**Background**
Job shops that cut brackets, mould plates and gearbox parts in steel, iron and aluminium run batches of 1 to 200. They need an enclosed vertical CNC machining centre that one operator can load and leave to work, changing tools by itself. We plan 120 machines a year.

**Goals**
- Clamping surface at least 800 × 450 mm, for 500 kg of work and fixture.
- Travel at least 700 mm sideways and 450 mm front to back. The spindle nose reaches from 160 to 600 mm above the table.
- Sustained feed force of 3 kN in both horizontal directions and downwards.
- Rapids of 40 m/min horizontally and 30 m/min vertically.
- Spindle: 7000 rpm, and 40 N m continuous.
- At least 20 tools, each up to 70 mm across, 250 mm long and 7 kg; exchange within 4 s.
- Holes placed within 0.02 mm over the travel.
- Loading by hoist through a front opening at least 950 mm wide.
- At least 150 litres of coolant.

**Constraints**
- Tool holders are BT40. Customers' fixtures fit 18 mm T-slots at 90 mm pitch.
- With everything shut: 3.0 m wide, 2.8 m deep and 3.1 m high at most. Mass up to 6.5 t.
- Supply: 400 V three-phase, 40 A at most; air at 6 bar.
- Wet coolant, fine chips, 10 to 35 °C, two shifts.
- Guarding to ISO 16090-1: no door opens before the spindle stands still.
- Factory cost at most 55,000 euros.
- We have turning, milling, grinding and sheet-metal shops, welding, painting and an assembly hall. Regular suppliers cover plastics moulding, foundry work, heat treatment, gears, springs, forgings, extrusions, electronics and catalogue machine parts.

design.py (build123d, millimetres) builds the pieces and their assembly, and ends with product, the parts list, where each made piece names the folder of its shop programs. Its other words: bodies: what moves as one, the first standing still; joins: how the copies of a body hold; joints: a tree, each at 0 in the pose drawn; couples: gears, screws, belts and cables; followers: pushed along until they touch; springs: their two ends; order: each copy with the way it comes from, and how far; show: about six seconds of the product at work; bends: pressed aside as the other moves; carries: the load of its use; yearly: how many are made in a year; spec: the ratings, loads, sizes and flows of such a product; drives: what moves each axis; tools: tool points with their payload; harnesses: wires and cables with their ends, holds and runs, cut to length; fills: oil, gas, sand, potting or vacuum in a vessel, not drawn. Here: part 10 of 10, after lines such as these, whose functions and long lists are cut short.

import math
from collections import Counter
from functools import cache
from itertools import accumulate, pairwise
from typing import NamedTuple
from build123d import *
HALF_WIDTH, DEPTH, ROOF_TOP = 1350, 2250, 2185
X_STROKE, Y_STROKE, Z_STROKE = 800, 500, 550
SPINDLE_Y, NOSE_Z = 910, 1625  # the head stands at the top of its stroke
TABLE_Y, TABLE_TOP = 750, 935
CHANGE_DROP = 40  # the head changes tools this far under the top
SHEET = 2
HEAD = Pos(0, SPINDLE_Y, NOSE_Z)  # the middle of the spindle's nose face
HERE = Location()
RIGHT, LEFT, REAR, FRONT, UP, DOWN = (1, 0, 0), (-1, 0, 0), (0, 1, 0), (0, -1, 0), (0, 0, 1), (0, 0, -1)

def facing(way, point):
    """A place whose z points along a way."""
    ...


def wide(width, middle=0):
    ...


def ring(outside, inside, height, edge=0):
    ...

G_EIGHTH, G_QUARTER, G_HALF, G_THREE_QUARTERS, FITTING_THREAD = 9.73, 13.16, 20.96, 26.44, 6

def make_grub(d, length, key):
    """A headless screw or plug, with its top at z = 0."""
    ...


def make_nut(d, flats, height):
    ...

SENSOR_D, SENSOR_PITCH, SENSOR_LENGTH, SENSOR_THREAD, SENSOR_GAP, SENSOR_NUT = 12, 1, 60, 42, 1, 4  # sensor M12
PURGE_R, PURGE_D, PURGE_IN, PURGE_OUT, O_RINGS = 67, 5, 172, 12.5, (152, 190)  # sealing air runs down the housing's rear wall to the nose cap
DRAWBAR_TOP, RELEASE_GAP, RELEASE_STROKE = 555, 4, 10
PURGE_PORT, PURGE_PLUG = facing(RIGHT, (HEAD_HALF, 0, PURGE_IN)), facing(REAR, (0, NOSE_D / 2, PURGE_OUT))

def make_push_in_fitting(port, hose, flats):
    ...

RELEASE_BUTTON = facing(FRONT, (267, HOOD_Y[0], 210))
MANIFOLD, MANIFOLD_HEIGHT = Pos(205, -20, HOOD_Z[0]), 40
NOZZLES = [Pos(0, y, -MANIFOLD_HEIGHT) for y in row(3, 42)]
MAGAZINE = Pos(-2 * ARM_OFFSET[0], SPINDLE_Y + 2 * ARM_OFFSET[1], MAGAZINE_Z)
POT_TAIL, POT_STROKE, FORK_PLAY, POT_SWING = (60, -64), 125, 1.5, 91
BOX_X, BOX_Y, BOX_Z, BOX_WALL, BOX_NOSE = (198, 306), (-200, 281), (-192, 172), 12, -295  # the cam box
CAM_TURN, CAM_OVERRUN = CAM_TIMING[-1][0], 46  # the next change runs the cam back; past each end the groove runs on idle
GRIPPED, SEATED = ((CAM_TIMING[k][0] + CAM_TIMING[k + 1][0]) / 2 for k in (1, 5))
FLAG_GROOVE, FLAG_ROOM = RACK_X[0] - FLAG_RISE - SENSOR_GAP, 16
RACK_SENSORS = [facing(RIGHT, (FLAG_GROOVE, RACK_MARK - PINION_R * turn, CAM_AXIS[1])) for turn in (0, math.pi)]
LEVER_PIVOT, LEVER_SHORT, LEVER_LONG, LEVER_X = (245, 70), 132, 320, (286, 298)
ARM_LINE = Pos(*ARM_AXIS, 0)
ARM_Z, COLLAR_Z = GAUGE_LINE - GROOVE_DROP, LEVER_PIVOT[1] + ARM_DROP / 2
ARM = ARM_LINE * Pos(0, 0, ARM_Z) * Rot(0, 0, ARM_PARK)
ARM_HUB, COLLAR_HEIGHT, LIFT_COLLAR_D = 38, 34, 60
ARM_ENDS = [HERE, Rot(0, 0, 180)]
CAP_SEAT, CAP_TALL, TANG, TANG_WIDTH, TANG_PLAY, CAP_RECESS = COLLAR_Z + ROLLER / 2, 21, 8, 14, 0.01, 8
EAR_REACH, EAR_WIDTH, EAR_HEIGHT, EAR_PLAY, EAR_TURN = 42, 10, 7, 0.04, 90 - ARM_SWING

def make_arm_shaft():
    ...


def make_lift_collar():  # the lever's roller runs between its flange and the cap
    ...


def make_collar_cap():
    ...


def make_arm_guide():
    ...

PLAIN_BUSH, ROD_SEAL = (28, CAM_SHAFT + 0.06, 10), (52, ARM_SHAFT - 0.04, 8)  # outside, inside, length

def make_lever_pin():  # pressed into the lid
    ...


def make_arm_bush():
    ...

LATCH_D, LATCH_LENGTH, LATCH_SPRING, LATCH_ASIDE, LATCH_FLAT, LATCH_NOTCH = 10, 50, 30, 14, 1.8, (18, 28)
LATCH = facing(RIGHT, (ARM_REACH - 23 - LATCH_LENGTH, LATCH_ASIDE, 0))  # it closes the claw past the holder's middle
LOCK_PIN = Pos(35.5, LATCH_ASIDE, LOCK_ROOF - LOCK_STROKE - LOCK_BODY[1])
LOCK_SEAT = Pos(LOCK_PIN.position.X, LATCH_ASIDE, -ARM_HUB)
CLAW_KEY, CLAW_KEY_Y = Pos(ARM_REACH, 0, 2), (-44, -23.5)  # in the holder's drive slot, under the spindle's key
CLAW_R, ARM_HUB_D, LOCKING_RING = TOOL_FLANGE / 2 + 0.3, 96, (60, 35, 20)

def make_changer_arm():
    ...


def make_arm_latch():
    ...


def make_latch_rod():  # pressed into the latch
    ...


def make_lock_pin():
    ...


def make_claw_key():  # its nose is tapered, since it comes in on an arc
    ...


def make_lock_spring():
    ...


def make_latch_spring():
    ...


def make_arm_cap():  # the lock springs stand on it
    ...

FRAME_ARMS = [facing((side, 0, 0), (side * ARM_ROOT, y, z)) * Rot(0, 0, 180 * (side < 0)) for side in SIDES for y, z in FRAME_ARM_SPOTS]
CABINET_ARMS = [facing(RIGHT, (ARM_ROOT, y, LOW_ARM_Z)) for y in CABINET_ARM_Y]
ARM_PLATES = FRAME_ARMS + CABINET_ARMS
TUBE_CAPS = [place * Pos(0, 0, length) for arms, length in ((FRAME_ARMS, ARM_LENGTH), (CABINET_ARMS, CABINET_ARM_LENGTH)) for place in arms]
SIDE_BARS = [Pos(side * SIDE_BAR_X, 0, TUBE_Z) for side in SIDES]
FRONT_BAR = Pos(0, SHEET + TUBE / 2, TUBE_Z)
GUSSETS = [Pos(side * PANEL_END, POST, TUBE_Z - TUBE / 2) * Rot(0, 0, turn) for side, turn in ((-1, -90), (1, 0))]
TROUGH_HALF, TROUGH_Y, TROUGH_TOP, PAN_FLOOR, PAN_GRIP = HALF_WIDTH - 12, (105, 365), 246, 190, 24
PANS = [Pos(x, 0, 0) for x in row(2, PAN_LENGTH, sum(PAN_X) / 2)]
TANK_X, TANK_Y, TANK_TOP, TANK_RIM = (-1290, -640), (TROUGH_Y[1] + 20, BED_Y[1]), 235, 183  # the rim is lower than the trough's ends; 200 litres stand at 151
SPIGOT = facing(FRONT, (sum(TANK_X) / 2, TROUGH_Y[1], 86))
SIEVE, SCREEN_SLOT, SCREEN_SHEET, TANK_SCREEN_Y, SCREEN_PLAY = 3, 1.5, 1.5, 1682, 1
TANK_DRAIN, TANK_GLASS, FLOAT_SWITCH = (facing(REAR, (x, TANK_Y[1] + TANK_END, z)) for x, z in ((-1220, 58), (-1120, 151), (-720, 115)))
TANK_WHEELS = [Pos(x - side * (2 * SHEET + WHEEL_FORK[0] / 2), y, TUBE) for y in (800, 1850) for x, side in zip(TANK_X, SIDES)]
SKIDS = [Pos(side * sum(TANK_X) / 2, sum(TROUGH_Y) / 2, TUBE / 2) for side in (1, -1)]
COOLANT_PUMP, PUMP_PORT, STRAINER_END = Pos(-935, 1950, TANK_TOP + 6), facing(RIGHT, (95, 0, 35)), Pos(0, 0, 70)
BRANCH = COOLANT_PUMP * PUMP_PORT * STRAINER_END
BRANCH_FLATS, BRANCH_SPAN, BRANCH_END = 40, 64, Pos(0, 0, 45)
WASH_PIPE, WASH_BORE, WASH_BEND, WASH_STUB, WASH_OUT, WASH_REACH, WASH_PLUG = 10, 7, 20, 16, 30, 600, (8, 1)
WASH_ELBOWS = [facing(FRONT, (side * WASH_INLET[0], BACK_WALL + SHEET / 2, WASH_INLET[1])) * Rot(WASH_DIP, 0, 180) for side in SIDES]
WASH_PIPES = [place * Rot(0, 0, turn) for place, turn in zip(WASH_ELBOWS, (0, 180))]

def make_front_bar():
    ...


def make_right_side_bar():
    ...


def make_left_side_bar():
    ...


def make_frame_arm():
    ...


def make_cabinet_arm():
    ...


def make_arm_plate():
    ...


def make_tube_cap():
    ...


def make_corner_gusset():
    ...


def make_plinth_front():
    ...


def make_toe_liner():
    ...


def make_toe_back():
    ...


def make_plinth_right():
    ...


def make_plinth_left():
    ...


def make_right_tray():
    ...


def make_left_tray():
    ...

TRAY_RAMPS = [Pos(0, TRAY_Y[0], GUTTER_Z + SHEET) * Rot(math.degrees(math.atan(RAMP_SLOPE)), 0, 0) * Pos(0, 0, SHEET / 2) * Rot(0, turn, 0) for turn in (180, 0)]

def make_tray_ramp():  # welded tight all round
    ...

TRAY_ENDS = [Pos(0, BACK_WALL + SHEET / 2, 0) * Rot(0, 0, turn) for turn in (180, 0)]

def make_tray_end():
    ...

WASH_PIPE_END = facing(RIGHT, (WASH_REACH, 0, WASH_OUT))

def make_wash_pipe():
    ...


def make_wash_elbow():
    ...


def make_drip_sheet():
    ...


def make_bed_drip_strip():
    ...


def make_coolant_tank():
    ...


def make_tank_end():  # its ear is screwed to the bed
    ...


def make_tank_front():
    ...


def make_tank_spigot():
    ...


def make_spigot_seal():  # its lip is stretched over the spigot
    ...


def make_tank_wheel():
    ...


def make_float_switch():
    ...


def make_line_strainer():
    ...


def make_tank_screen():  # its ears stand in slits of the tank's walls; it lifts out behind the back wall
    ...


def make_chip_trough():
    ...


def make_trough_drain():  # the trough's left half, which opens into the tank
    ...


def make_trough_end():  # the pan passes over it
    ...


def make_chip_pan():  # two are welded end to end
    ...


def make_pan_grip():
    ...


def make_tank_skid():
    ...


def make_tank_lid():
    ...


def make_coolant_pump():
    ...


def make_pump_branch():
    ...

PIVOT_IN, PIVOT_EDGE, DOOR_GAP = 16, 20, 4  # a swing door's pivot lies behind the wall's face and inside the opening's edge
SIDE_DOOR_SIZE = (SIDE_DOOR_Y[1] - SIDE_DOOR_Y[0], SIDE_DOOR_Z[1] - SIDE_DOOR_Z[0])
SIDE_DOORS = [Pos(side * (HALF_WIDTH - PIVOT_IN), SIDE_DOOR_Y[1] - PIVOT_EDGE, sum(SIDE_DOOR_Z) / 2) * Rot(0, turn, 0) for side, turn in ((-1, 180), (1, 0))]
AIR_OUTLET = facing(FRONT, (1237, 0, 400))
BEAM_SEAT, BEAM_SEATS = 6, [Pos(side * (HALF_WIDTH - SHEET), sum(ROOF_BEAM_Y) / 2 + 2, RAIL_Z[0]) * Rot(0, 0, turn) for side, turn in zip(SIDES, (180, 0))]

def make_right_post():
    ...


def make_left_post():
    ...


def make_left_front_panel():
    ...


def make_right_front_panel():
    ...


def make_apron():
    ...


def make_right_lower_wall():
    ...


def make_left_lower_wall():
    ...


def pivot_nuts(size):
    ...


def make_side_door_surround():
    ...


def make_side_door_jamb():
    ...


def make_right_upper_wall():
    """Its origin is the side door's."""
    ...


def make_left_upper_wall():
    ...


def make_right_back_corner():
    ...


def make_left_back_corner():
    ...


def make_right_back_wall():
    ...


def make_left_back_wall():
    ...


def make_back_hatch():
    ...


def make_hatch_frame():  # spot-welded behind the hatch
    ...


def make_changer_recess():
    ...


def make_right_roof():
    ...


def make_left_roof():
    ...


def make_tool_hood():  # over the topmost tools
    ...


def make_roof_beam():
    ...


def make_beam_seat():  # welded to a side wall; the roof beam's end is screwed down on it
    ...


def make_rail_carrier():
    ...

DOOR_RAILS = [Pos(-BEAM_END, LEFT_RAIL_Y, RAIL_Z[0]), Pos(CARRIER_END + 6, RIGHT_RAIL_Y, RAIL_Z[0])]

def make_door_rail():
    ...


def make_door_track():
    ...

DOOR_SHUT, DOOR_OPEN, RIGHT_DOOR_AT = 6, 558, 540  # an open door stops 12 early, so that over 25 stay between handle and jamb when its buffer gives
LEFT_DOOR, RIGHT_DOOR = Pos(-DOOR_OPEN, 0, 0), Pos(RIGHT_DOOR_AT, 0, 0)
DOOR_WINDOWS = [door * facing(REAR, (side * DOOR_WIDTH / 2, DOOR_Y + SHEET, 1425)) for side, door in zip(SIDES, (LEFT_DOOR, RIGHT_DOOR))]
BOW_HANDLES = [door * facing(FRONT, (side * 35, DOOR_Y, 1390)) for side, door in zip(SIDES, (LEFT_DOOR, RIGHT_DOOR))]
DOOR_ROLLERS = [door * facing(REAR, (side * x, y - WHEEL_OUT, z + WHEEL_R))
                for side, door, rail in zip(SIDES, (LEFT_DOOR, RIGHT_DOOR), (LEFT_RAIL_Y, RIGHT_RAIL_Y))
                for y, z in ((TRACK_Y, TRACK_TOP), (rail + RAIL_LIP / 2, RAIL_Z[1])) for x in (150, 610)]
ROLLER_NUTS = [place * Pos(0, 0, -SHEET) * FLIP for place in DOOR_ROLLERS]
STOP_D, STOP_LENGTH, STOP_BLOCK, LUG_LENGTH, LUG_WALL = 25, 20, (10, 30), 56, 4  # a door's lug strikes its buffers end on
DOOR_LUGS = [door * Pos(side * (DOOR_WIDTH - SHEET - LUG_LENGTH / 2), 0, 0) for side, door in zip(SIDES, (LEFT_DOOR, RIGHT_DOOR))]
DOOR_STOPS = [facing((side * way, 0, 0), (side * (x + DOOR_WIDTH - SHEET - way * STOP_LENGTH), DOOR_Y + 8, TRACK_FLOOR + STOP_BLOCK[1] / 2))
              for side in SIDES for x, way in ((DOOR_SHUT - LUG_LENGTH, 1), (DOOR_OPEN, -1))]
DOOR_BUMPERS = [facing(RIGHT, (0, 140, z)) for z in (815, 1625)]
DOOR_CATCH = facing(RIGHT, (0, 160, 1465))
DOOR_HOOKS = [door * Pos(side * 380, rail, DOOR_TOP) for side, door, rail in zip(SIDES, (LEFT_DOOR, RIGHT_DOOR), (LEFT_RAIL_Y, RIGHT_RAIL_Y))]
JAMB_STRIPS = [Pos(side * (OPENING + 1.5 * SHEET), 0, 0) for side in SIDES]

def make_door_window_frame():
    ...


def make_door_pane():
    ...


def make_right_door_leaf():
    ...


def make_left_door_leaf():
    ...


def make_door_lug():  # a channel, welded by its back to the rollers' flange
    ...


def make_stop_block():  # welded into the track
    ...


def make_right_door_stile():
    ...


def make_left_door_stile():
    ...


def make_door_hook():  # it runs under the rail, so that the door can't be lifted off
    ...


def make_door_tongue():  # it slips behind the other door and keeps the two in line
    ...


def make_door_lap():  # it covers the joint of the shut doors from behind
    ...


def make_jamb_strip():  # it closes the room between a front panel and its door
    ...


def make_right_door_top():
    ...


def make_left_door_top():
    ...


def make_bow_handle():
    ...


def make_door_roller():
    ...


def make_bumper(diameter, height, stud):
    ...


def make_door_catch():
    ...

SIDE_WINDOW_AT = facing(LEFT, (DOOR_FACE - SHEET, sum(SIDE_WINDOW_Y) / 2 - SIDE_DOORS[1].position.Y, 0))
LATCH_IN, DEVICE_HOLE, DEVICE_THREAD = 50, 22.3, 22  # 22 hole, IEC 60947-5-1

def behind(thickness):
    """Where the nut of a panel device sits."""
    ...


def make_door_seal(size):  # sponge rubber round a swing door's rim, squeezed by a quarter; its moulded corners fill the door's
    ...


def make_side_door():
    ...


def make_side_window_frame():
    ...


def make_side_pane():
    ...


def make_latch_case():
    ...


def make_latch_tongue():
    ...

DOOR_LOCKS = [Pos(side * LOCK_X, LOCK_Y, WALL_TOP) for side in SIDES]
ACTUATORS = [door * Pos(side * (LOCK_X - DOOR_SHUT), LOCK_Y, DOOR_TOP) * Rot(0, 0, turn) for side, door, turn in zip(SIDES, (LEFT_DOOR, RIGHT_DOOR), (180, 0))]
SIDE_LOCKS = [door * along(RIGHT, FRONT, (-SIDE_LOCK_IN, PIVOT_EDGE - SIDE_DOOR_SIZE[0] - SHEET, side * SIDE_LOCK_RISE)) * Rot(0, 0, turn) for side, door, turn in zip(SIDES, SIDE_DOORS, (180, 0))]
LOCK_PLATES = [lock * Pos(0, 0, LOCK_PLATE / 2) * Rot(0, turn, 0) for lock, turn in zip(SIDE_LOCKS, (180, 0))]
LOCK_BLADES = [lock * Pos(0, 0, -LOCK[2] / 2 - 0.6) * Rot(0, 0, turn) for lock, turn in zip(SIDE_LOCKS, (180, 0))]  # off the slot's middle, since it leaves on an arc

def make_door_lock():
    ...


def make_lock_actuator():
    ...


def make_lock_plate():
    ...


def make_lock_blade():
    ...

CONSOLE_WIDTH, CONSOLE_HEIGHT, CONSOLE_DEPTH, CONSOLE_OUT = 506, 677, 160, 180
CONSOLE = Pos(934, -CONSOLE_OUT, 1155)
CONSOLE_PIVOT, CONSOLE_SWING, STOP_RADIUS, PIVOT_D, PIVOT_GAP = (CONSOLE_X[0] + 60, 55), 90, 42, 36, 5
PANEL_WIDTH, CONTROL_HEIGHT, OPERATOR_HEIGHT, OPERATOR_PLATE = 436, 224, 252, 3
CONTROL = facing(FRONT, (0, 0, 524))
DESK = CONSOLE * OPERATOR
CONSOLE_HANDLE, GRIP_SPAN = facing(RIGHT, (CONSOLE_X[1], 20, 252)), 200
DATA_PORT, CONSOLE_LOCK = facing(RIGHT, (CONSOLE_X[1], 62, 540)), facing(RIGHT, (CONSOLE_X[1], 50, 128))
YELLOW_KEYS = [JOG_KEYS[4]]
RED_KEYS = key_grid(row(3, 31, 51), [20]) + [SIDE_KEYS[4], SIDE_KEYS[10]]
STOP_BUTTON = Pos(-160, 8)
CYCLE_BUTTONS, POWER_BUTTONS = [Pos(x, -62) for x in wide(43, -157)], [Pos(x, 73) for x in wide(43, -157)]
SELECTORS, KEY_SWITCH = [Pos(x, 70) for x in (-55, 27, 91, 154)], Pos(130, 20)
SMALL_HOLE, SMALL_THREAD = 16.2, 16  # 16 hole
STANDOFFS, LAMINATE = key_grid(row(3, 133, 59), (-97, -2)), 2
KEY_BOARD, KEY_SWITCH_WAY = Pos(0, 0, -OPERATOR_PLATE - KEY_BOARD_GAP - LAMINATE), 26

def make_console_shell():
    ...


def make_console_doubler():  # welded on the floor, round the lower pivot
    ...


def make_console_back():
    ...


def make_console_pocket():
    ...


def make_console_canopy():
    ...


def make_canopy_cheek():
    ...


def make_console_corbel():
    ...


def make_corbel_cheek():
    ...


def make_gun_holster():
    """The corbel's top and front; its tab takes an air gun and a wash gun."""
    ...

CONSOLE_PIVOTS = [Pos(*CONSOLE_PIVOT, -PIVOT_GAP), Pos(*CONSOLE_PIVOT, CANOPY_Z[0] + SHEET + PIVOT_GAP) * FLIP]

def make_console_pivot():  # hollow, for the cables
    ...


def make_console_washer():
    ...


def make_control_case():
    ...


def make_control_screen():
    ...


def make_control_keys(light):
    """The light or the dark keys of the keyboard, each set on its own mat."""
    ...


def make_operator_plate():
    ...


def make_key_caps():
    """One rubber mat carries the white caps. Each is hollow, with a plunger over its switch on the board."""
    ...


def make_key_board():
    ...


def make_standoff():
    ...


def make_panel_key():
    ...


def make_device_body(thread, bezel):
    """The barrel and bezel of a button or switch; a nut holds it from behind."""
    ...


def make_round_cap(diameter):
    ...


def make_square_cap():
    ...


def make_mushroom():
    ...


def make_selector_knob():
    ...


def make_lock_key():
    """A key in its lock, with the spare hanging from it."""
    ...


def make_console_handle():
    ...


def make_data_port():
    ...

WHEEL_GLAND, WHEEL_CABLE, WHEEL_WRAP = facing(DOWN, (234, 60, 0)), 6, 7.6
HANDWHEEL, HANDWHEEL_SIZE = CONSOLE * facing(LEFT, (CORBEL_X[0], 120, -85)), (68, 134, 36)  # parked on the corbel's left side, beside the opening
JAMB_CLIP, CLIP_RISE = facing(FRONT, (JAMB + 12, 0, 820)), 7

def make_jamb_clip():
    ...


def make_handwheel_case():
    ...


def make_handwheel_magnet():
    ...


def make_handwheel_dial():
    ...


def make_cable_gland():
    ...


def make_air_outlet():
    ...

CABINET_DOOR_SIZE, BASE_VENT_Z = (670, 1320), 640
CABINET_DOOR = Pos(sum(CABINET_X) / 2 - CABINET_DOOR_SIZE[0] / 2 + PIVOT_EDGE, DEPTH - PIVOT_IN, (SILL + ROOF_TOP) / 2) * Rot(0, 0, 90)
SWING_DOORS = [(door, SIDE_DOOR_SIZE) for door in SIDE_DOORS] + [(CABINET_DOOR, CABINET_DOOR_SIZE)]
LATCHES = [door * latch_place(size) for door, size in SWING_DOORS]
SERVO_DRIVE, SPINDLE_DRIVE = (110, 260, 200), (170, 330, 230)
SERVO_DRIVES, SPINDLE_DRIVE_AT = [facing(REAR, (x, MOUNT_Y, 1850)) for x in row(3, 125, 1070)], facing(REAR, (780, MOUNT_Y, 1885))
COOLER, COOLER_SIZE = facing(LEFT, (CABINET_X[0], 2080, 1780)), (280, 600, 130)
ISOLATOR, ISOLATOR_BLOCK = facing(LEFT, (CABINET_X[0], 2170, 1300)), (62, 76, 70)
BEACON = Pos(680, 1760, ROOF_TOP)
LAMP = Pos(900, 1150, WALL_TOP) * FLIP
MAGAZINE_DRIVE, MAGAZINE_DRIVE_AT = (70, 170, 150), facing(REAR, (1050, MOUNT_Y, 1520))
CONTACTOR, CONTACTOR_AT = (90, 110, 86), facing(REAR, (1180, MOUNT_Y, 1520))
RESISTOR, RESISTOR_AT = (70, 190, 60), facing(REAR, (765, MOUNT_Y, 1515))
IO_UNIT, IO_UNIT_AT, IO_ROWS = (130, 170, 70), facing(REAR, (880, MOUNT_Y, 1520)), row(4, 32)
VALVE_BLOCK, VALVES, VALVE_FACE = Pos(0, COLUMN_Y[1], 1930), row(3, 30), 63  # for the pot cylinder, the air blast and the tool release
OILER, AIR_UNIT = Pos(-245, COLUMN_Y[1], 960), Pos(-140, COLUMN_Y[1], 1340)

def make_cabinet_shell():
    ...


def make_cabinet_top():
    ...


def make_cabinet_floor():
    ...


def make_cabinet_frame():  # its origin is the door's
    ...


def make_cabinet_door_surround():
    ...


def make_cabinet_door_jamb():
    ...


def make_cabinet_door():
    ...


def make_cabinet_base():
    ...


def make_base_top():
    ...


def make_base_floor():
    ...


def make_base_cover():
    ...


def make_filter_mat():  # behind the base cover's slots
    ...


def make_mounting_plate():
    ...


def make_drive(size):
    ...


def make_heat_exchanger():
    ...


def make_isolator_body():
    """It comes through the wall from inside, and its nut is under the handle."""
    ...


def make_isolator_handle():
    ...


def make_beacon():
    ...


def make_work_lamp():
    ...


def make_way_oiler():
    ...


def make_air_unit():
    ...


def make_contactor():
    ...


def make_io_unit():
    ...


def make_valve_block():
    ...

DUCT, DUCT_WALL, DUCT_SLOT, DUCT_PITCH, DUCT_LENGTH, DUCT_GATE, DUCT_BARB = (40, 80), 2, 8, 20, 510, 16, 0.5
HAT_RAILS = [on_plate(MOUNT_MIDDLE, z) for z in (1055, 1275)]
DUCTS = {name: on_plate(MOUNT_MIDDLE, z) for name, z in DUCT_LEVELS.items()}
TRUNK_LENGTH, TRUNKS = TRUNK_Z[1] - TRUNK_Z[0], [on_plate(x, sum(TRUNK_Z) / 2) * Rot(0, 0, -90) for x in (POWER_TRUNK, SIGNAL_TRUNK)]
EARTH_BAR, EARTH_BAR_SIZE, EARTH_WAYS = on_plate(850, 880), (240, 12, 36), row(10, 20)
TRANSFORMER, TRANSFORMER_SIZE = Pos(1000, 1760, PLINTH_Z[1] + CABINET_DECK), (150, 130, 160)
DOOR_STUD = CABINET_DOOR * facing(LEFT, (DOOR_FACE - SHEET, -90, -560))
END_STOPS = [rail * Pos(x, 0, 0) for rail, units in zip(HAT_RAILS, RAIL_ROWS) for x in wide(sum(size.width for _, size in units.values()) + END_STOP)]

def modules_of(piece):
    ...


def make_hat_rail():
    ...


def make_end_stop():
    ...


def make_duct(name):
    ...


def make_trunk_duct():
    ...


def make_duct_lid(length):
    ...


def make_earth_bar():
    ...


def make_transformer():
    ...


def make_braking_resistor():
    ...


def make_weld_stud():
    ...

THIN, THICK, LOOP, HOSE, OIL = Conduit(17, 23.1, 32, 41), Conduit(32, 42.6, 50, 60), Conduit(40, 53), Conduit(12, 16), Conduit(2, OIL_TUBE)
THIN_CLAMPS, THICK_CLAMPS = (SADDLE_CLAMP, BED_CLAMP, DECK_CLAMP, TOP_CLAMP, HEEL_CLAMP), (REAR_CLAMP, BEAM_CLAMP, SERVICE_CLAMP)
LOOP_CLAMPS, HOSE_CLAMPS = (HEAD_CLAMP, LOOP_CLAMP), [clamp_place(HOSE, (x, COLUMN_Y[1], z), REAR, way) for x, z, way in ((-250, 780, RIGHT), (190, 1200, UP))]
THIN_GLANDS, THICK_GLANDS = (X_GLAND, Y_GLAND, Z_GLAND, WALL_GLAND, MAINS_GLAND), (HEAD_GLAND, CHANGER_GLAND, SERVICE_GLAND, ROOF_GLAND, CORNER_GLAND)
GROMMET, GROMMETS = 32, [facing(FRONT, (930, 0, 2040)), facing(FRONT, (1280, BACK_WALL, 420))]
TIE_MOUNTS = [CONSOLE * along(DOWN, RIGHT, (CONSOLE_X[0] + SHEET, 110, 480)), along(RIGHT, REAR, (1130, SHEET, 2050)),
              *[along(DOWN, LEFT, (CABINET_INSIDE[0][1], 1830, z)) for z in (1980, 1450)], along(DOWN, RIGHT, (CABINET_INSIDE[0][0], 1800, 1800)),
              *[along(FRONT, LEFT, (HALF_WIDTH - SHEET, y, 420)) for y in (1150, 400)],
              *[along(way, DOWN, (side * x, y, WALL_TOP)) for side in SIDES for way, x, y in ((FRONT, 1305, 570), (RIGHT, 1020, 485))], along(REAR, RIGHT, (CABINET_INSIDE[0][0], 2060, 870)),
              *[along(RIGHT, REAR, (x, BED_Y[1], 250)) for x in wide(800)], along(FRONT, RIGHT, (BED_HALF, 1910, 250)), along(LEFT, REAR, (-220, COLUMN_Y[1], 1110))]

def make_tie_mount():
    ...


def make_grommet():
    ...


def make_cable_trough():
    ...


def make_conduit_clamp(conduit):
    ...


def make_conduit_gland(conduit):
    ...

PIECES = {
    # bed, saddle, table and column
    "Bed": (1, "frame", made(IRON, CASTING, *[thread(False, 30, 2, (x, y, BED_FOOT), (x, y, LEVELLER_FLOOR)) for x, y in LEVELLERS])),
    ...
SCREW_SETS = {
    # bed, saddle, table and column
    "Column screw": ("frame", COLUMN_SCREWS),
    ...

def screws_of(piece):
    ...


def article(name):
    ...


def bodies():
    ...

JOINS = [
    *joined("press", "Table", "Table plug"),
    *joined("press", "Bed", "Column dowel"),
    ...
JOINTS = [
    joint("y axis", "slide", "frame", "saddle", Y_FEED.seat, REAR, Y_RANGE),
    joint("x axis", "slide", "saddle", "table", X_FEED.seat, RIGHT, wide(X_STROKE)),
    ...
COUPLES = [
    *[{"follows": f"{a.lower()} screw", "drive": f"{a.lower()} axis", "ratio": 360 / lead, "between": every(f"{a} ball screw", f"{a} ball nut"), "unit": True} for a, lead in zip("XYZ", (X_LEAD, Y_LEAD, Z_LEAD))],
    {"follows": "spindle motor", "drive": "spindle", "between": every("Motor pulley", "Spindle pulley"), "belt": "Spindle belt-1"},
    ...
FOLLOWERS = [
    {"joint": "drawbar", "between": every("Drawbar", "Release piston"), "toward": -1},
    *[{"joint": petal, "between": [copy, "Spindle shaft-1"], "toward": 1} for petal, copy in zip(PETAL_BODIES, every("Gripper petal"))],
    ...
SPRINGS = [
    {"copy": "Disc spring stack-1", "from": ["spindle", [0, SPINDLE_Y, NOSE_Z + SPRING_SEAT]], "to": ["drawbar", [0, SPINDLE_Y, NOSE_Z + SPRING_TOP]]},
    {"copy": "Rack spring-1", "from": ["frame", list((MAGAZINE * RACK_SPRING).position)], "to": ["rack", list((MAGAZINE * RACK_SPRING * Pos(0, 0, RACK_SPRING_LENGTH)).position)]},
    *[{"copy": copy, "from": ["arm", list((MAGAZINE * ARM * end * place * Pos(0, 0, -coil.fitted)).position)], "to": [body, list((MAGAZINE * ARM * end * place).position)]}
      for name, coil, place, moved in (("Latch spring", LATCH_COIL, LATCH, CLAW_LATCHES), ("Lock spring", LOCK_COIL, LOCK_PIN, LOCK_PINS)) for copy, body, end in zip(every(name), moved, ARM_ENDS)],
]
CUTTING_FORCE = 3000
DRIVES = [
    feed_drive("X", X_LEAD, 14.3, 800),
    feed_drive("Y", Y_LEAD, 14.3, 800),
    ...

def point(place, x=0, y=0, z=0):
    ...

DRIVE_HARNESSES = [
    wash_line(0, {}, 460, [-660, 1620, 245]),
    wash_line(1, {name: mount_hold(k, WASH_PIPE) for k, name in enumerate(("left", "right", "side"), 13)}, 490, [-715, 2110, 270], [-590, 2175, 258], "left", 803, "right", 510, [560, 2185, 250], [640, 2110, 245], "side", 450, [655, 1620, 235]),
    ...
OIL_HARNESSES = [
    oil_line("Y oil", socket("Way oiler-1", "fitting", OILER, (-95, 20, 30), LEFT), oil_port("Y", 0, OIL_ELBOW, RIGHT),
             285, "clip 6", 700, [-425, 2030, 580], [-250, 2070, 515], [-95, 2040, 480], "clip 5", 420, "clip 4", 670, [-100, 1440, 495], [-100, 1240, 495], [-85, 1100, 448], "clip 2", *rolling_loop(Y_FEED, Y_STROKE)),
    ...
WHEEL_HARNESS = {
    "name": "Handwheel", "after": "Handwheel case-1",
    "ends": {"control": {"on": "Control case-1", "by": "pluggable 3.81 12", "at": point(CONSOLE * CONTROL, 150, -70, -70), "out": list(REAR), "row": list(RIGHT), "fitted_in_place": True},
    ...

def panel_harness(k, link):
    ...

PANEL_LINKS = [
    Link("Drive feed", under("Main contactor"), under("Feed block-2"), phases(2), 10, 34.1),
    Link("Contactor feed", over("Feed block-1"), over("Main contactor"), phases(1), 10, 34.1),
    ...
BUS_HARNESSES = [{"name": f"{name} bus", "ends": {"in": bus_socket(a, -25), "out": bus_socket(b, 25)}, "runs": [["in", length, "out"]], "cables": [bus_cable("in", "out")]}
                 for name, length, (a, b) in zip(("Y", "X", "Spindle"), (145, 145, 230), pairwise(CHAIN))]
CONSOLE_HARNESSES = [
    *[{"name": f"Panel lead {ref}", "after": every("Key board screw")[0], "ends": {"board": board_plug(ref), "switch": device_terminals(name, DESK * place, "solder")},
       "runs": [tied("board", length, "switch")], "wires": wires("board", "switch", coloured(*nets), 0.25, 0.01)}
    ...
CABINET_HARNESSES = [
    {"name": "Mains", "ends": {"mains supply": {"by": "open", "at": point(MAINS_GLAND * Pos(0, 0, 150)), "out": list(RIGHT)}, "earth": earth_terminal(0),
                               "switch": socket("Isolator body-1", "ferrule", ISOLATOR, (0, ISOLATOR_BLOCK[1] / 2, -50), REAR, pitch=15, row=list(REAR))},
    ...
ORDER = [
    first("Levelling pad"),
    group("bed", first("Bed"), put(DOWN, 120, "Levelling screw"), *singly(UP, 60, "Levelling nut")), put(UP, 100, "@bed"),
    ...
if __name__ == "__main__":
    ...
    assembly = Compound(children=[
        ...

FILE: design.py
        MAGAZINE * facing(RIGHT, (0, *LEVER_PIVOT)) * make_lever_pin(),  # Lever pin-1
        MAGAZINE * ARM_LINE * Pos(0, 0, COLLAR_Z) * make_lift_collar(),  # Lift collar-1
        MAGAZINE * ARM_LINE * Pos(0, 0, CAP_SEAT) * Rot(0, 0, EAR_TURN) * make_collar_cap(),  # Collar cap-1
        MAGAZINE * make_arm_guide(),  # Arm guide-1
        MAGAZINE * ARM_LINE * Pos(0, 0, BOX_NOSE + ROD_SEAL[2]) * make_arm_bush(),  # Arm bush-1
        MAGAZINE * ARM_LINE * make_arm_shaft(),  # Arm shaft-1
        MAGAZINE * ARM * make_changer_arm(),  # Changer arm-1
        MAGAZINE * ARM * Pos(0, 0, -ARM_HUB) * ring(*LOCKING_RING),  # Arm locking ring-1
        MAGAZINE * ARM * make_arm_cap(),  # Arm cap-1
        *[MAGAZINE * ARM * end * LATCH * make_arm_latch() for end in ARM_ENDS],  # Arm latch
        *[MAGAZINE * ARM * end * LATCH * Pos(0, 0, -LATCH_SPRING) * make_latch_spring() for end in ARM_ENDS],  # Latch spring
        *[MAGAZINE * ARM * end * LATCH * make_latch_rod() for end in ARM_ENDS],  # Latch rod
        *[MAGAZINE * ARM * end * LOCK_PIN * make_lock_pin() for end in ARM_ENDS],  # Lock pin
        *[MAGAZINE * ARM * end * LOCK_SEAT * make_lock_spring() for end in ARM_ENDS],  # Lock spring
        *[MAGAZINE * ARM * end * CLAW_KEY * make_claw_key() for end in ARM_ENDS],  # Claw key
        FRONT_BAR * make_front_bar(),  # Front bar-1
        SIDE_BARS[0] * make_left_side_bar(),  # Left side bar-1
        SIDE_BARS[1] * make_right_side_bar(),  # Right side bar-1
        *[place * make_frame_arm() for place in FRAME_ARMS],  # Frame arm
        *[place * make_cabinet_arm() for place in CABINET_ARMS],  # Cabinet arm
        *[place * make_arm_plate() for place in ARM_PLATES],  # Arm plate
        *[place * make_tube_cap() for place in TUBE_CAPS],  # Tube cap
        *[place * make_corner_gusset() for place in GUSSETS],  # Corner gusset
        HERE * make_plinth_front(),  # Plinth front-1
        HERE * make_toe_liner(),  # Toe liner-1
        HERE * make_toe_back(),  # Toe back-1
        HERE * make_plinth_left(),  # Plinth left-1
        HERE * make_plinth_right(),  # Plinth right-1
        HERE * make_left_tray(),  # Left tray-1
        HERE * make_right_tray(),  # Right tray-1
        *[place * make_tray_end() for place in TRAY_ENDS],  # Tray end
        HERE * make_drip_sheet(),  # Drip sheet-1
        HERE * make_coolant_tank(),  # Coolant tank-1
        HERE * make_chip_trough(),  # Chip trough-1
        Pos(0, TANK_Y[1], 0) * make_tank_end(),  # Tank end-1
        Pos(0, TANK_Y[0] - SHEET, 0) * make_tank_front(),  # Tank front-1
        SPIGOT * Pos(0, 0, TROUGH_Y[1] + SHEET - TANK_Y[0]) * make_tank_spigot(),  # Tank spigot-1
        SPIGOT * make_spigot_seal(),  # Spigot seal-1
        Pos(sum(TANK_X) / 2, TANK_SCREEN_Y, 0) * make_tank_screen(),  # Tank screen-1
        *[place * make_tank_wheel() for place in TANK_WHEELS],  # Tank wheel
        FLOAT_SWITCH * make_float_switch(),  # Float switch-1
        HERE * make_trough_drain(),  # Trough drain-1
        *[Pos(x, 0, 0) * make_trough_end() for x in (-TROUGH_HALF - SHEET, TROUGH_HALF)],  # Trough end
        *[place * make_chip_pan() for place in PANS],  # Chip pan
        HERE * make_pan_grip(),  # Pan grip-1
        HERE * make_bed_drip_strip(),  # Bed drip strip-1
        *[place * make_wash_pipe() for place in WASH_PIPES],  # Wash pipe
        *[place * make_wash_elbow() for place in WASH_ELBOWS],  # Wash elbow
        *[place * make_tray_ramp() for place in TRAY_RAMPS],  # Tray ramp
        *[place * WASH_PIPE_END * make_grub(WASH_PLUG[0], 8, 4) for place in WASH_PIPES],  # Wash pipe plug
        *[place * make_tank_skid() for place in SKIDS],  # Tank skid
        HERE * make_tank_lid(),  # Tank lid-1
        COOLANT_PUMP * make_coolant_pump(),  # Coolant pump-1
        COOLANT_PUMP * PUMP_PORT * make_line_strainer(),  # Line strainer-1
        BRANCH * make_pump_branch(),  # Pump branch-1
        BRANCH * BRANCH_END * make_push_in_fitting(G_HALF, HOSE.outside, 24),  # Hose fitting-2
        HERE * make_left_post(),  # Left post-1
        HERE * make_right_post(),  # Right post-1
        HERE * make_left_front_panel(),  # Left front panel-1
        HERE * make_right_front_panel(),  # Right front panel-1
        HERE * make_apron(),  # Apron-1
        HERE * make_left_lower_wall(),  # Left lower wall-1
        HERE * make_right_lower_wall(),  # Right lower wall-1
        Pos(SIDE_DOORS[0].position) * make_left_upper_wall(),  # Left upper wall-1
        SIDE_DOORS[1] * make_right_upper_wall(),  # Right upper wall-1
        *[place * make_side_door_surround() for place in SIDE_DOORS],  # Side door surround
        *[place * make_side_door_jamb() for place in SIDE_DOORS],  # Side door jamb
        HERE * make_left_back_corner(),  # Left back corner-1
        HERE * make_right_back_corner(),  # Right back corner-1
        HERE * make_left_back_wall(),  # Left back wall-1
        HERE * make_right_back_wall(),  # Right back wall-1
        HERE * make_back_hatch(),  # Back hatch-1
        HERE * make_hatch_frame(),  # Hatch frame-1
        HERE * make_changer_recess(),  # Changer recess-1
        HERE * make_left_roof(),  # Left roof-1
        HERE * make_right_roof(),  # Right roof-1
        HERE * make_tool_hood(),  # Tool hood-1
        HERE * make_roof_beam(),  # Roof beam-1
        *[place * make_beam_seat() for place in BEAM_SEATS],  # Beam seat
        HERE * make_rail_carrier(),  # Rail carrier-1
        *[place * make_door_rail() for place in DOOR_RAILS],  # Door rail
        HERE * make_door_track(),  # Door track-1
        *[place * make_bumper(STOP_D, STOP_LENGTH, 6) for place in DOOR_STOPS],  # Door stop
        *[place * make_stop_block() for place in DOOR_STOPS],  # Stop block
        *[place * make_door_lug() for place in DOOR_LUGS],  # Door lug
        AIR_OUTLET * make_air_outlet(),  # Air outlet-1
        AIR_OUTLET * behind(SHEET) * make_nut(G_QUARTER, 17, 6),  # Air outlet nut-1
        LEFT_DOOR * make_left_door_leaf(),  # Left door leaf-1
        LEFT_DOOR * make_left_door_stile(),  # Left door stile-1
        LEFT_DOOR * make_left_door_top(),  # Left door top-1
        *[LEFT_DOOR * place * make_bumper(12, 2 * DOOR_SHUT - 0.5, 4) for place in DOOR_BUMPERS],  # Door bumper
        LEFT_DOOR * DOOR_CATCH * make_door_catch(),  # Door catch-1
        LEFT_DOOR * make_door_tongue(),  # Door tongue-1
        RIGHT_DOOR * make_right_door_leaf(),  # Right door leaf-1
        RIGHT_DOOR * make_right_door_stile(),  # Right door stile-1
        RIGHT_DOOR * make_right_door_top(),  # Right door top-1
        RIGHT_DOOR * make_door_lap(),  # Door lap-1
        *[place * make_jamb_strip() for place in JAMB_STRIPS],  # Jamb strip
        *[place * make_door_window_frame() for place in DOOR_WINDOWS],  # Door window frame
        *[place * make_door_pane() for place in DOOR_WINDOWS],  # Door pane
        *[place * make_bow_handle() for place in BOW_HANDLES],  # Bow handle
        *[place * make_door_roller() for place in DOOR_ROLLERS],  # Door roller
        *[place * make_nut(8, 13, DOOR_GAP) for place in ROLLER_NUTS],  # Thin nut M8
        *[place * make_door_hook() for place in DOOR_HOOKS],  # Door hook
        *[door * make_side_door() for door in SIDE_DOORS],  # Side door
        *[door * SIDE_WINDOW_AT * make_side_window_frame() for door in SIDE_DOORS],  # Side window frame
        *[door * SIDE_WINDOW_AT * make_side_pane() for door in SIDE_DOORS],  # Side pane
        *[door * place * make_nut(8, 13, DOOR_GAP) for door, size in SWING_DOORS for place in pivot_nuts(size)],  # Thin nut M8
        *[door * make_door_seal(SIDE_DOOR_SIZE) for door in SIDE_DOORS],  # Side door seal
        CABINET_DOOR * make_door_seal(CABINET_DOOR_SIZE),  # Cabinet door seal-1
        *[place * make_latch_case() for place in LATCHES],  # Latch case
        *[place * make_latch_tongue() for place in LATCHES],  # Latch tongue
        *[place * behind(SHEET) * make_nut(DEVICE_THREAD, 27, 3) for place in LATCHES],  # Fixing nut M22
        *[place * make_door_lock() for place in DOOR_LOCKS + SIDE_LOCKS],  # Door lock
        *[place * make_lock_actuator() for place in ACTUATORS],  # Lock actuator
        *[place * make_lock_plate() for place in LOCK_PLATES],  # Lock plate
        *[place * make_lock_blade() for place in LOCK_BLADES],  # Lock blade
        *[MAGAZINE * place * behind(FLAG_GROOVE - BOX_X[0]) * make_nut(SENSOR_D, 17, SENSOR_NUT) for place in RACK_SENSORS],  # Sensor nut
        CONSOLE * make_console_canopy(),  # Console canopy-1
        *[CONSOLE * Pos(x, 0, 0) * make_canopy_cheek() for x in wide(CONSOLE_WIDTH - SHEET)],  # Canopy cheek
        CONSOLE * make_console_corbel(),  # Console corbel-1
        CONSOLE * make_corbel_cheek(),  # Corbel cheek-1
        CONSOLE * make_gun_holster(),  # Gun holster-1
        *[CONSOLE * place * make_console_pivot() for place in CONSOLE_PIVOTS],  # Console pivot
        CONSOLE * make_console_shell(),  # Console shell-1
        CONSOLE * make_console_back(),  # Console back-1
        CONSOLE * make_console_pocket(),  # Console pocket-1
        CONSOLE * CONSOLE_HANDLE * make_console_handle(),  # Console handle-1
        CONSOLE * CONTROL * make_control_case(),  # Control case-1
        CONSOLE * CONTROL * make_control_screen(),  # Control screen-1
        CONSOLE * CONTROL * make_control_keys(True),  # Control light keys-1
        CONSOLE * CONTROL * make_control_keys(False),  # Control dark keys-1
        DESK * make_operator_plate(),  # Operator plate-1
        DESK * KEY_BOARD * make_key_board(),  # Key board-1
        *[DESK * Pos(*spot, -OPERATOR_PLATE) * make_standoff() for spot in STANDOFFS],  # Standoff
        DESK * make_key_caps(),  # Key caps-1
        *[DESK * Pos(*spot) * make_panel_key() for spot in RED_KEYS],  # Red key
        *[DESK * Pos(*spot) * make_panel_key() for spot in YELLOW_KEYS],  # Yellow key
        DESK * STOP_BUTTON * make_device_body(DEVICE_THREAD, 30),  # Stop button body-1
        DESK * STOP_BUTTON * make_mushroom(),  # Stop button head-1
        DESK * CYCLE_BUTTONS[0] * make_device_body(DEVICE_THREAD, 32),  # Cycle button body-1
        DESK * CYCLE_BUTTONS[0] * make_round_cap(28),  # Start button cap-1
        DESK * CYCLE_BUTTONS[1] * make_device_body(DEVICE_THREAD, 32),  # Cycle button body-2
        DESK * CYCLE_BUTTONS[1] * make_round_cap(28),  # Hold button cap-1
        DESK * POWER_BUTTONS[0] * make_device_body(SMALL_THREAD, 20),  # Power button body-1
        DESK * POWER_BUTTONS[0] * make_square_cap(),  # On button cap-1
        DESK * POWER_BUTTONS[1] * make_device_body(SMALL_THREAD, 20),  # Power button body-2
        DESK * POWER_BUTTONS[1] * make_square_cap(),  # Off button cap-1
        *[DESK * place * make_device_body(SMALL_THREAD, 30) for place in SELECTORS],  # Selector body
        *[DESK * place * make_selector_knob() for place in SELECTORS],  # Selector knob
        DESK * KEY_SWITCH * make_device_body(SMALL_THREAD, 20),  # Key switch body-1
        DESK * KEY_SWITCH * make_lock_key(),  # Switch key-1
        CONSOLE * CONSOLE_LOCK * make_device_body(SMALL_THREAD, 20),  # Console lock body-1
        CONSOLE * CONSOLE_LOCK * make_lock_key(),  # Switch key-2
        *[place * make_nut(DEVICE_THREAD, 27, 3) for place in (*[DESK * spot * behind(OPERATOR_PLATE) for spot in (STOP_BUTTON, *CYCLE_BUTTONS)], HEAD * RELEASE_BUTTON * behind(SHEET), ISOLATOR)],  # Fixing nut M22
        *[place * make_nut(SMALL_THREAD, 19, 3) for place in (*[DESK * spot * behind(OPERATOR_PLATE) for spot in (*POWER_BUTTONS, *SELECTORS, KEY_SWITCH)], CONSOLE * CONSOLE_LOCK * behind(SHEET))],  # Small device nut
        CONSOLE * DATA_PORT * make_data_port(),  # Data port-1
        CONSOLE * WHEEL_GLAND * make_cable_gland(),  # Handwheel gland-1
        CONSOLE * WHEEL_GLAND * behind(SHEET) * make_nut(12, 17, 5),  # Gland nut-1
        CONSOLE * Pos(*CONSOLE_PIVOT, CONSOLE_HEIGHT + 0.1) * make_console_washer(),  # Console washer-1
        CONSOLE * make_console_doubler(),  # Console doubler-1
        HANDWHEEL * make_handwheel_case(),  # Handwheel case-1
        HANDWHEEL * make_handwheel_magnet(),  # Handwheel magnet-1
        JAMB_CLIP * make_jamb_clip(),  # Jamb clip-1
        HANDWHEEL * make_handwheel_dial(),  # Handwheel dial-1
        HERE * make_cabinet_base(),  # Cabinet base-1
        HERE * make_base_top(),  # Base top-1
        HERE * make_base_floor(),  # Base floor-1
        HERE * make_base_cover(),  # Base cover-1
        HERE * make_filter_mat(),  # Filter mat-1
        HERE * make_cabinet_shell(),  # Cabinet shell-1
        HERE * make_cabinet_top(),  # Cabinet top-1
        HERE * make_cabinet_floor(),  # Cabinet floor-1
        CABINET_DOOR * make_cabinet_frame(),  # Cabinet frame-1
        CABINET_DOOR * make_cabinet_door_surround(),  # Cabinet door surround-1
        CABINET_DOOR * make_cabinet_door_jamb(),  # Cabinet door jamb-1
        CABINET_DOOR * make_cabinet_door(),  # Cabinet door-1
        HERE * make_mounting_plate(),  # Mounting plate-1
        *[place * make_drive(SERVO_DRIVE) for place in SERVO_DRIVES],  # Servo amplifier
        SPINDLE_DRIVE_AT * make_drive(SPINDLE_DRIVE),  # Spindle amplifier-1
        MAGAZINE_DRIVE_AT * make_drive(MAGAZINE_DRIVE),  # Magazine amplifier-1
        CONTACTOR_AT * make_contactor(),  # Cam contactor-1
        RESISTOR_AT * make_braking_resistor(),  # Braking resistor-1

        IO_UNIT_AT * make_io_unit(),  # IO unit-1
        COOLER * make_heat_exchanger(),  # Heat exchanger-1
        ISOLATOR * make_isolator_body(),  # Isolator body-1
        ISOLATOR * make_isolator_handle(),  # Isolator handle-1
        BEACON * make_beacon(),  # Beacon-1
        LAMP * make_work_lamp(),  # Work lamp-1
        OILER * make_way_oiler(),  # Way oiler-1
        AIR_UNIT * make_air_unit(),  # Air unit-1
        VALVE_BLOCK * make_valve_block(),  # Valve block-1
        *[place * make_hat_rail() for place in HAT_RAILS],  # Hat rail
        *[place * make_end_stop() for place in END_STOPS],  # End stop
        *modules_of("Feed block"),  # Feed block
        *modules_of("Main contactor"),  # Main contactor
        *modules_of("Pump contactor"),  # Pump contactor
        *modules_of("Spindle breaker"),  # Spindle breaker
        *modules_of("Axis breaker"),  # Axis breaker
        *modules_of("Control breaker"),  # Control breaker
        *modules_of("Motor breaker"),  # Motor breaker
        *modules_of("Power supply"),  # Power supply
        *modules_of("Fuse block"),  # Fuse block
        *modules_of("Safety unit"),  # Safety unit
        DUCTS["Earth duct"] * make_duct("Earth duct"),  # Earth duct-1
        DUCTS["Power duct"] * make_duct("Power duct"),  # Power duct-1
        DUCTS["Control duct"] * make_duct("Control duct"),  # Control duct-1
        DUCTS["Drive duct"] * make_duct("Drive duct"),  # Drive duct-1
        *[place * make_trunk_duct() for place in TRUNKS],  # Trunk duct
        *[place * make_duct_lid(DUCT_LENGTH) for place in DUCTS.values()],  # Duct lid
        *[place * make_duct_lid(TRUNK_LENGTH) for place in TRUNKS],  # Trunk lid
        EARTH_BAR * make_earth_bar(),  # Earth bar-1
        TRANSFORMER * make_transformer(),  # Transformer-1
        DOOR_STUD * make_weld_stud(),  # Earth stud-1
        DOOR_STUD * Pos(0, 0, 2) * make_nut(6, 10, 5.2),  # Earth nut-1
        *[place * make_conduit_clamp(THIN) for place in THIN_CLAMPS],  # Thin conduit clamp
        *[place * make_conduit_clamp(THICK) for place in THICK_CLAMPS],  # Thick conduit clamp
        *[place * make_conduit_clamp(LOOP) for place in LOOP_CLAMPS],  # Loop conduit clamp
        *[place * make_conduit_clamp(HOSE) for place in HOSE_CLAMPS],  # Hose clamp
        *[place * make_conduit_gland(THIN) for place in THIN_GLANDS],  # Thin conduit gland
        *[place * make_conduit_gland(THICK) for place in THICK_GLANDS],  # Thick conduit gland
        *[place * behind(SHEET) * make_nut(THIN.thread, THIN.flats, 6) for place in THIN_GLANDS],  # Thin gland nut
        *[place * behind(SHEET) * make_nut(THICK.thread, THICK.flats, 7) for place in THICK_GLANDS],  # Thick gland nut
        HERE * make_cable_trough(),  # Cable trough-1
        *[place * make_tie_mount() for place in TIE_MOUNTS],  # Tie mount
        *[place * make_grommet() for place in GROMMETS],  # Grommet
        *screws_of("Cap screw M3x8"),  # Cap screw M3x8
        *screws_of("Cap screw M4x6"),  # Cap screw M4x6
        *screws_of("Cap screw M4x12"),  # Cap screw M4x12
        *screws_of("Cap screw M5x16"),  # Cap screw M5x16
        *screws_of("Cap screw M6x20"),  # Cap screw M6x20
        *screws_of("Cap screw M6x25"),  # Cap screw M6x25
        *screws_of("Cap screw M8x16"),  # Cap screw M8x16
        *screws_of("Cap screw M8x30"),  # Cap screw M8x30
        *screws_of("Cap screw M8x35"),  # Cap screw M8x35
        *screws_of("Cap screw M10x30"),  # Cap screw M10x30
        *screws_of("Cap screw M10x45"),  # Cap screw M10x45
        *screws_of("Cap screw M12x40"),  # Cap screw M12x40
        *screws_of("Cap screw M12x45"),  # Cap screw M12x45
        *screws_of("Cap screw M12x60"),  # Cap screw M12x60
        *screws_of("Cap screw M16x50"),  # Cap screw M16x50
        *screws_of("Cap screw M20x80"),  # Cap screw M20x80
        *screws_of("Button screw M4x10"),  # Button screw M4x10
        *screws_of("Button screw M5x8"),  # Button screw M5x8
        *screws_of("Button screw M5x10"),  # Button screw M5x10
        *screws_of("Button screw M6x12"),  # Button screw M6x12
        *screws_of("Hexagon screw M6x100"),  # Hexagon screw M6x100
        *screws_of("Hexagon screw M8x50"),  # Hexagon screw M8x50
    ])

product = {
    "name": "Vertical machining centre 850",
    "yearly": 120,
    "pieces": {**{article(name): what if "bought" in what else {"folder": name.lower().replace(" ", "_")} | what for name, (_, _, what) in PIECES.items()},
               **{screws.piece(): {"bought": f"{screws.standard} M{screws.d}x{screws.length}"} for _, screws in SCREW_SETS.values()}},
    "bodies": bodies(),
    "joins": JOINS,
    "joints": JOINTS,
    "couples": COUPLES,
    "followers": FOLLOWERS,
    "springs": SPRINGS,
    "bends": [["Cover wiper-1", "Rear way cover-1"]],
    "drives": DRIVES,
    "tools": [{"on": "Table-1", "at": [0, TABLE_Y, TABLE_TOP], "payload_kg": 600}, {"on": "Spindle shaft-1", "at": [0, SPINDLE_Y, NOSE_Z], "payload_kg": 8}],
    "fills": [{"in": "Cam box-1", "of": "mineral oil", "litres": 2.5}, {"in": "Coolant tank-1", "of": "water", "litres": 130}, {"in": "Chip trough-1", "of": "water", "litres": 70}],
    "carries": [{"on": ["Table-1"], "newtons": 6000}],
    "harnesses": [*DRIVE_HARNESSES, *OIL_HARNESSES, WHEEL_HARNESS, *[panel_harness(k, link) for k, link in enumerate(PANEL_LINKS)], *BUS_HARNESSES, *CONSOLE_HARNESSES, *CABINET_HARNESSES],
    "order": ORDER,
    "show": [
        {"move": {"z axis": -CHANGE_DROP, "pot cylinder": POT_STROKE}, "seconds": 0.5},
        {"move": {"tool change": GRIPPED}, "seconds": 0.4},
        {"move": {"tool release": RELEASE_GAP + RELEASE_STROKE}, "seconds": 0.2},
        {"move": {"tool change": SEATED}, "seconds": 1.3},
        {"move": {"tool release": 0}, "seconds": 0.2},
        {"move": {"tool change": CAM_TURN}, "seconds": 0.3},
        {"move": {"pot cylinder": 0, "z axis": -450, "x axis": -300, "y axis": 20, "spindle": 720}, "seconds": 1},
        {"move": {"x axis": 300, "spindle": 1800, "magazine index": 360}, "seconds": 1.2},
        {"move": {"y axis": 340, "spindle": 2520}, "seconds": 0.8},
        {"move": {"z axis": 0, "x axis": 0, "y axis": 0, "spindle": 2880, "left door": DOOR_OPEN - DOOR_SHUT, "right door": RIGHT_DOOR_AT - DOOR_SHUT}, "seconds": 1.2},
    ],
    "spec": {
        "grams": 5_500_000,
        "size": [2 * HALF_WIDTH, None, None],
        "volts": 400,
        "watts": 19000,  # all motors and the transformer at their continuous ratings
        "work": [{"drive": drive["joint"], "by": "motor", "out": drive["joint"], "travel": stroke, "newtons": CUTTING_FORCE, "rated": drive["rated"]} for drive, stroke in zip(DRIVES, (X_STROKE, Y_STROKE, Z_STROKE))],
        "loads": [{"on": "Spindle shaft-1", "newtons": CUTTING_FORCE, "way": list(RIGHT), "at": [0, SPINDLE_Y, NOSE_Z]}, {"joint": "spindle", "newton_metres": 70}],
        "flows": [{"of": "water", "bar": 2, "in": point(HEAD * MANIFOLD, z=10), "out": point(HEAD * MANIFOLD * NOZZLES[0], z=-28), "bore": 6},
                  {"of": "air", "bar": 1, "in": point(HEAD * PURGE_PORT, z=8), "out": point(HEAD, 0, PURGE_R, PURGE_OUT), "bore": 2}],
        "mates": [["Spindle shaft-1", "BT40 spindle", [0, SPINDLE_Y, NOSE_Z], list(DOWN)], ["Table-1", "T-slot 18"]],
    },
}
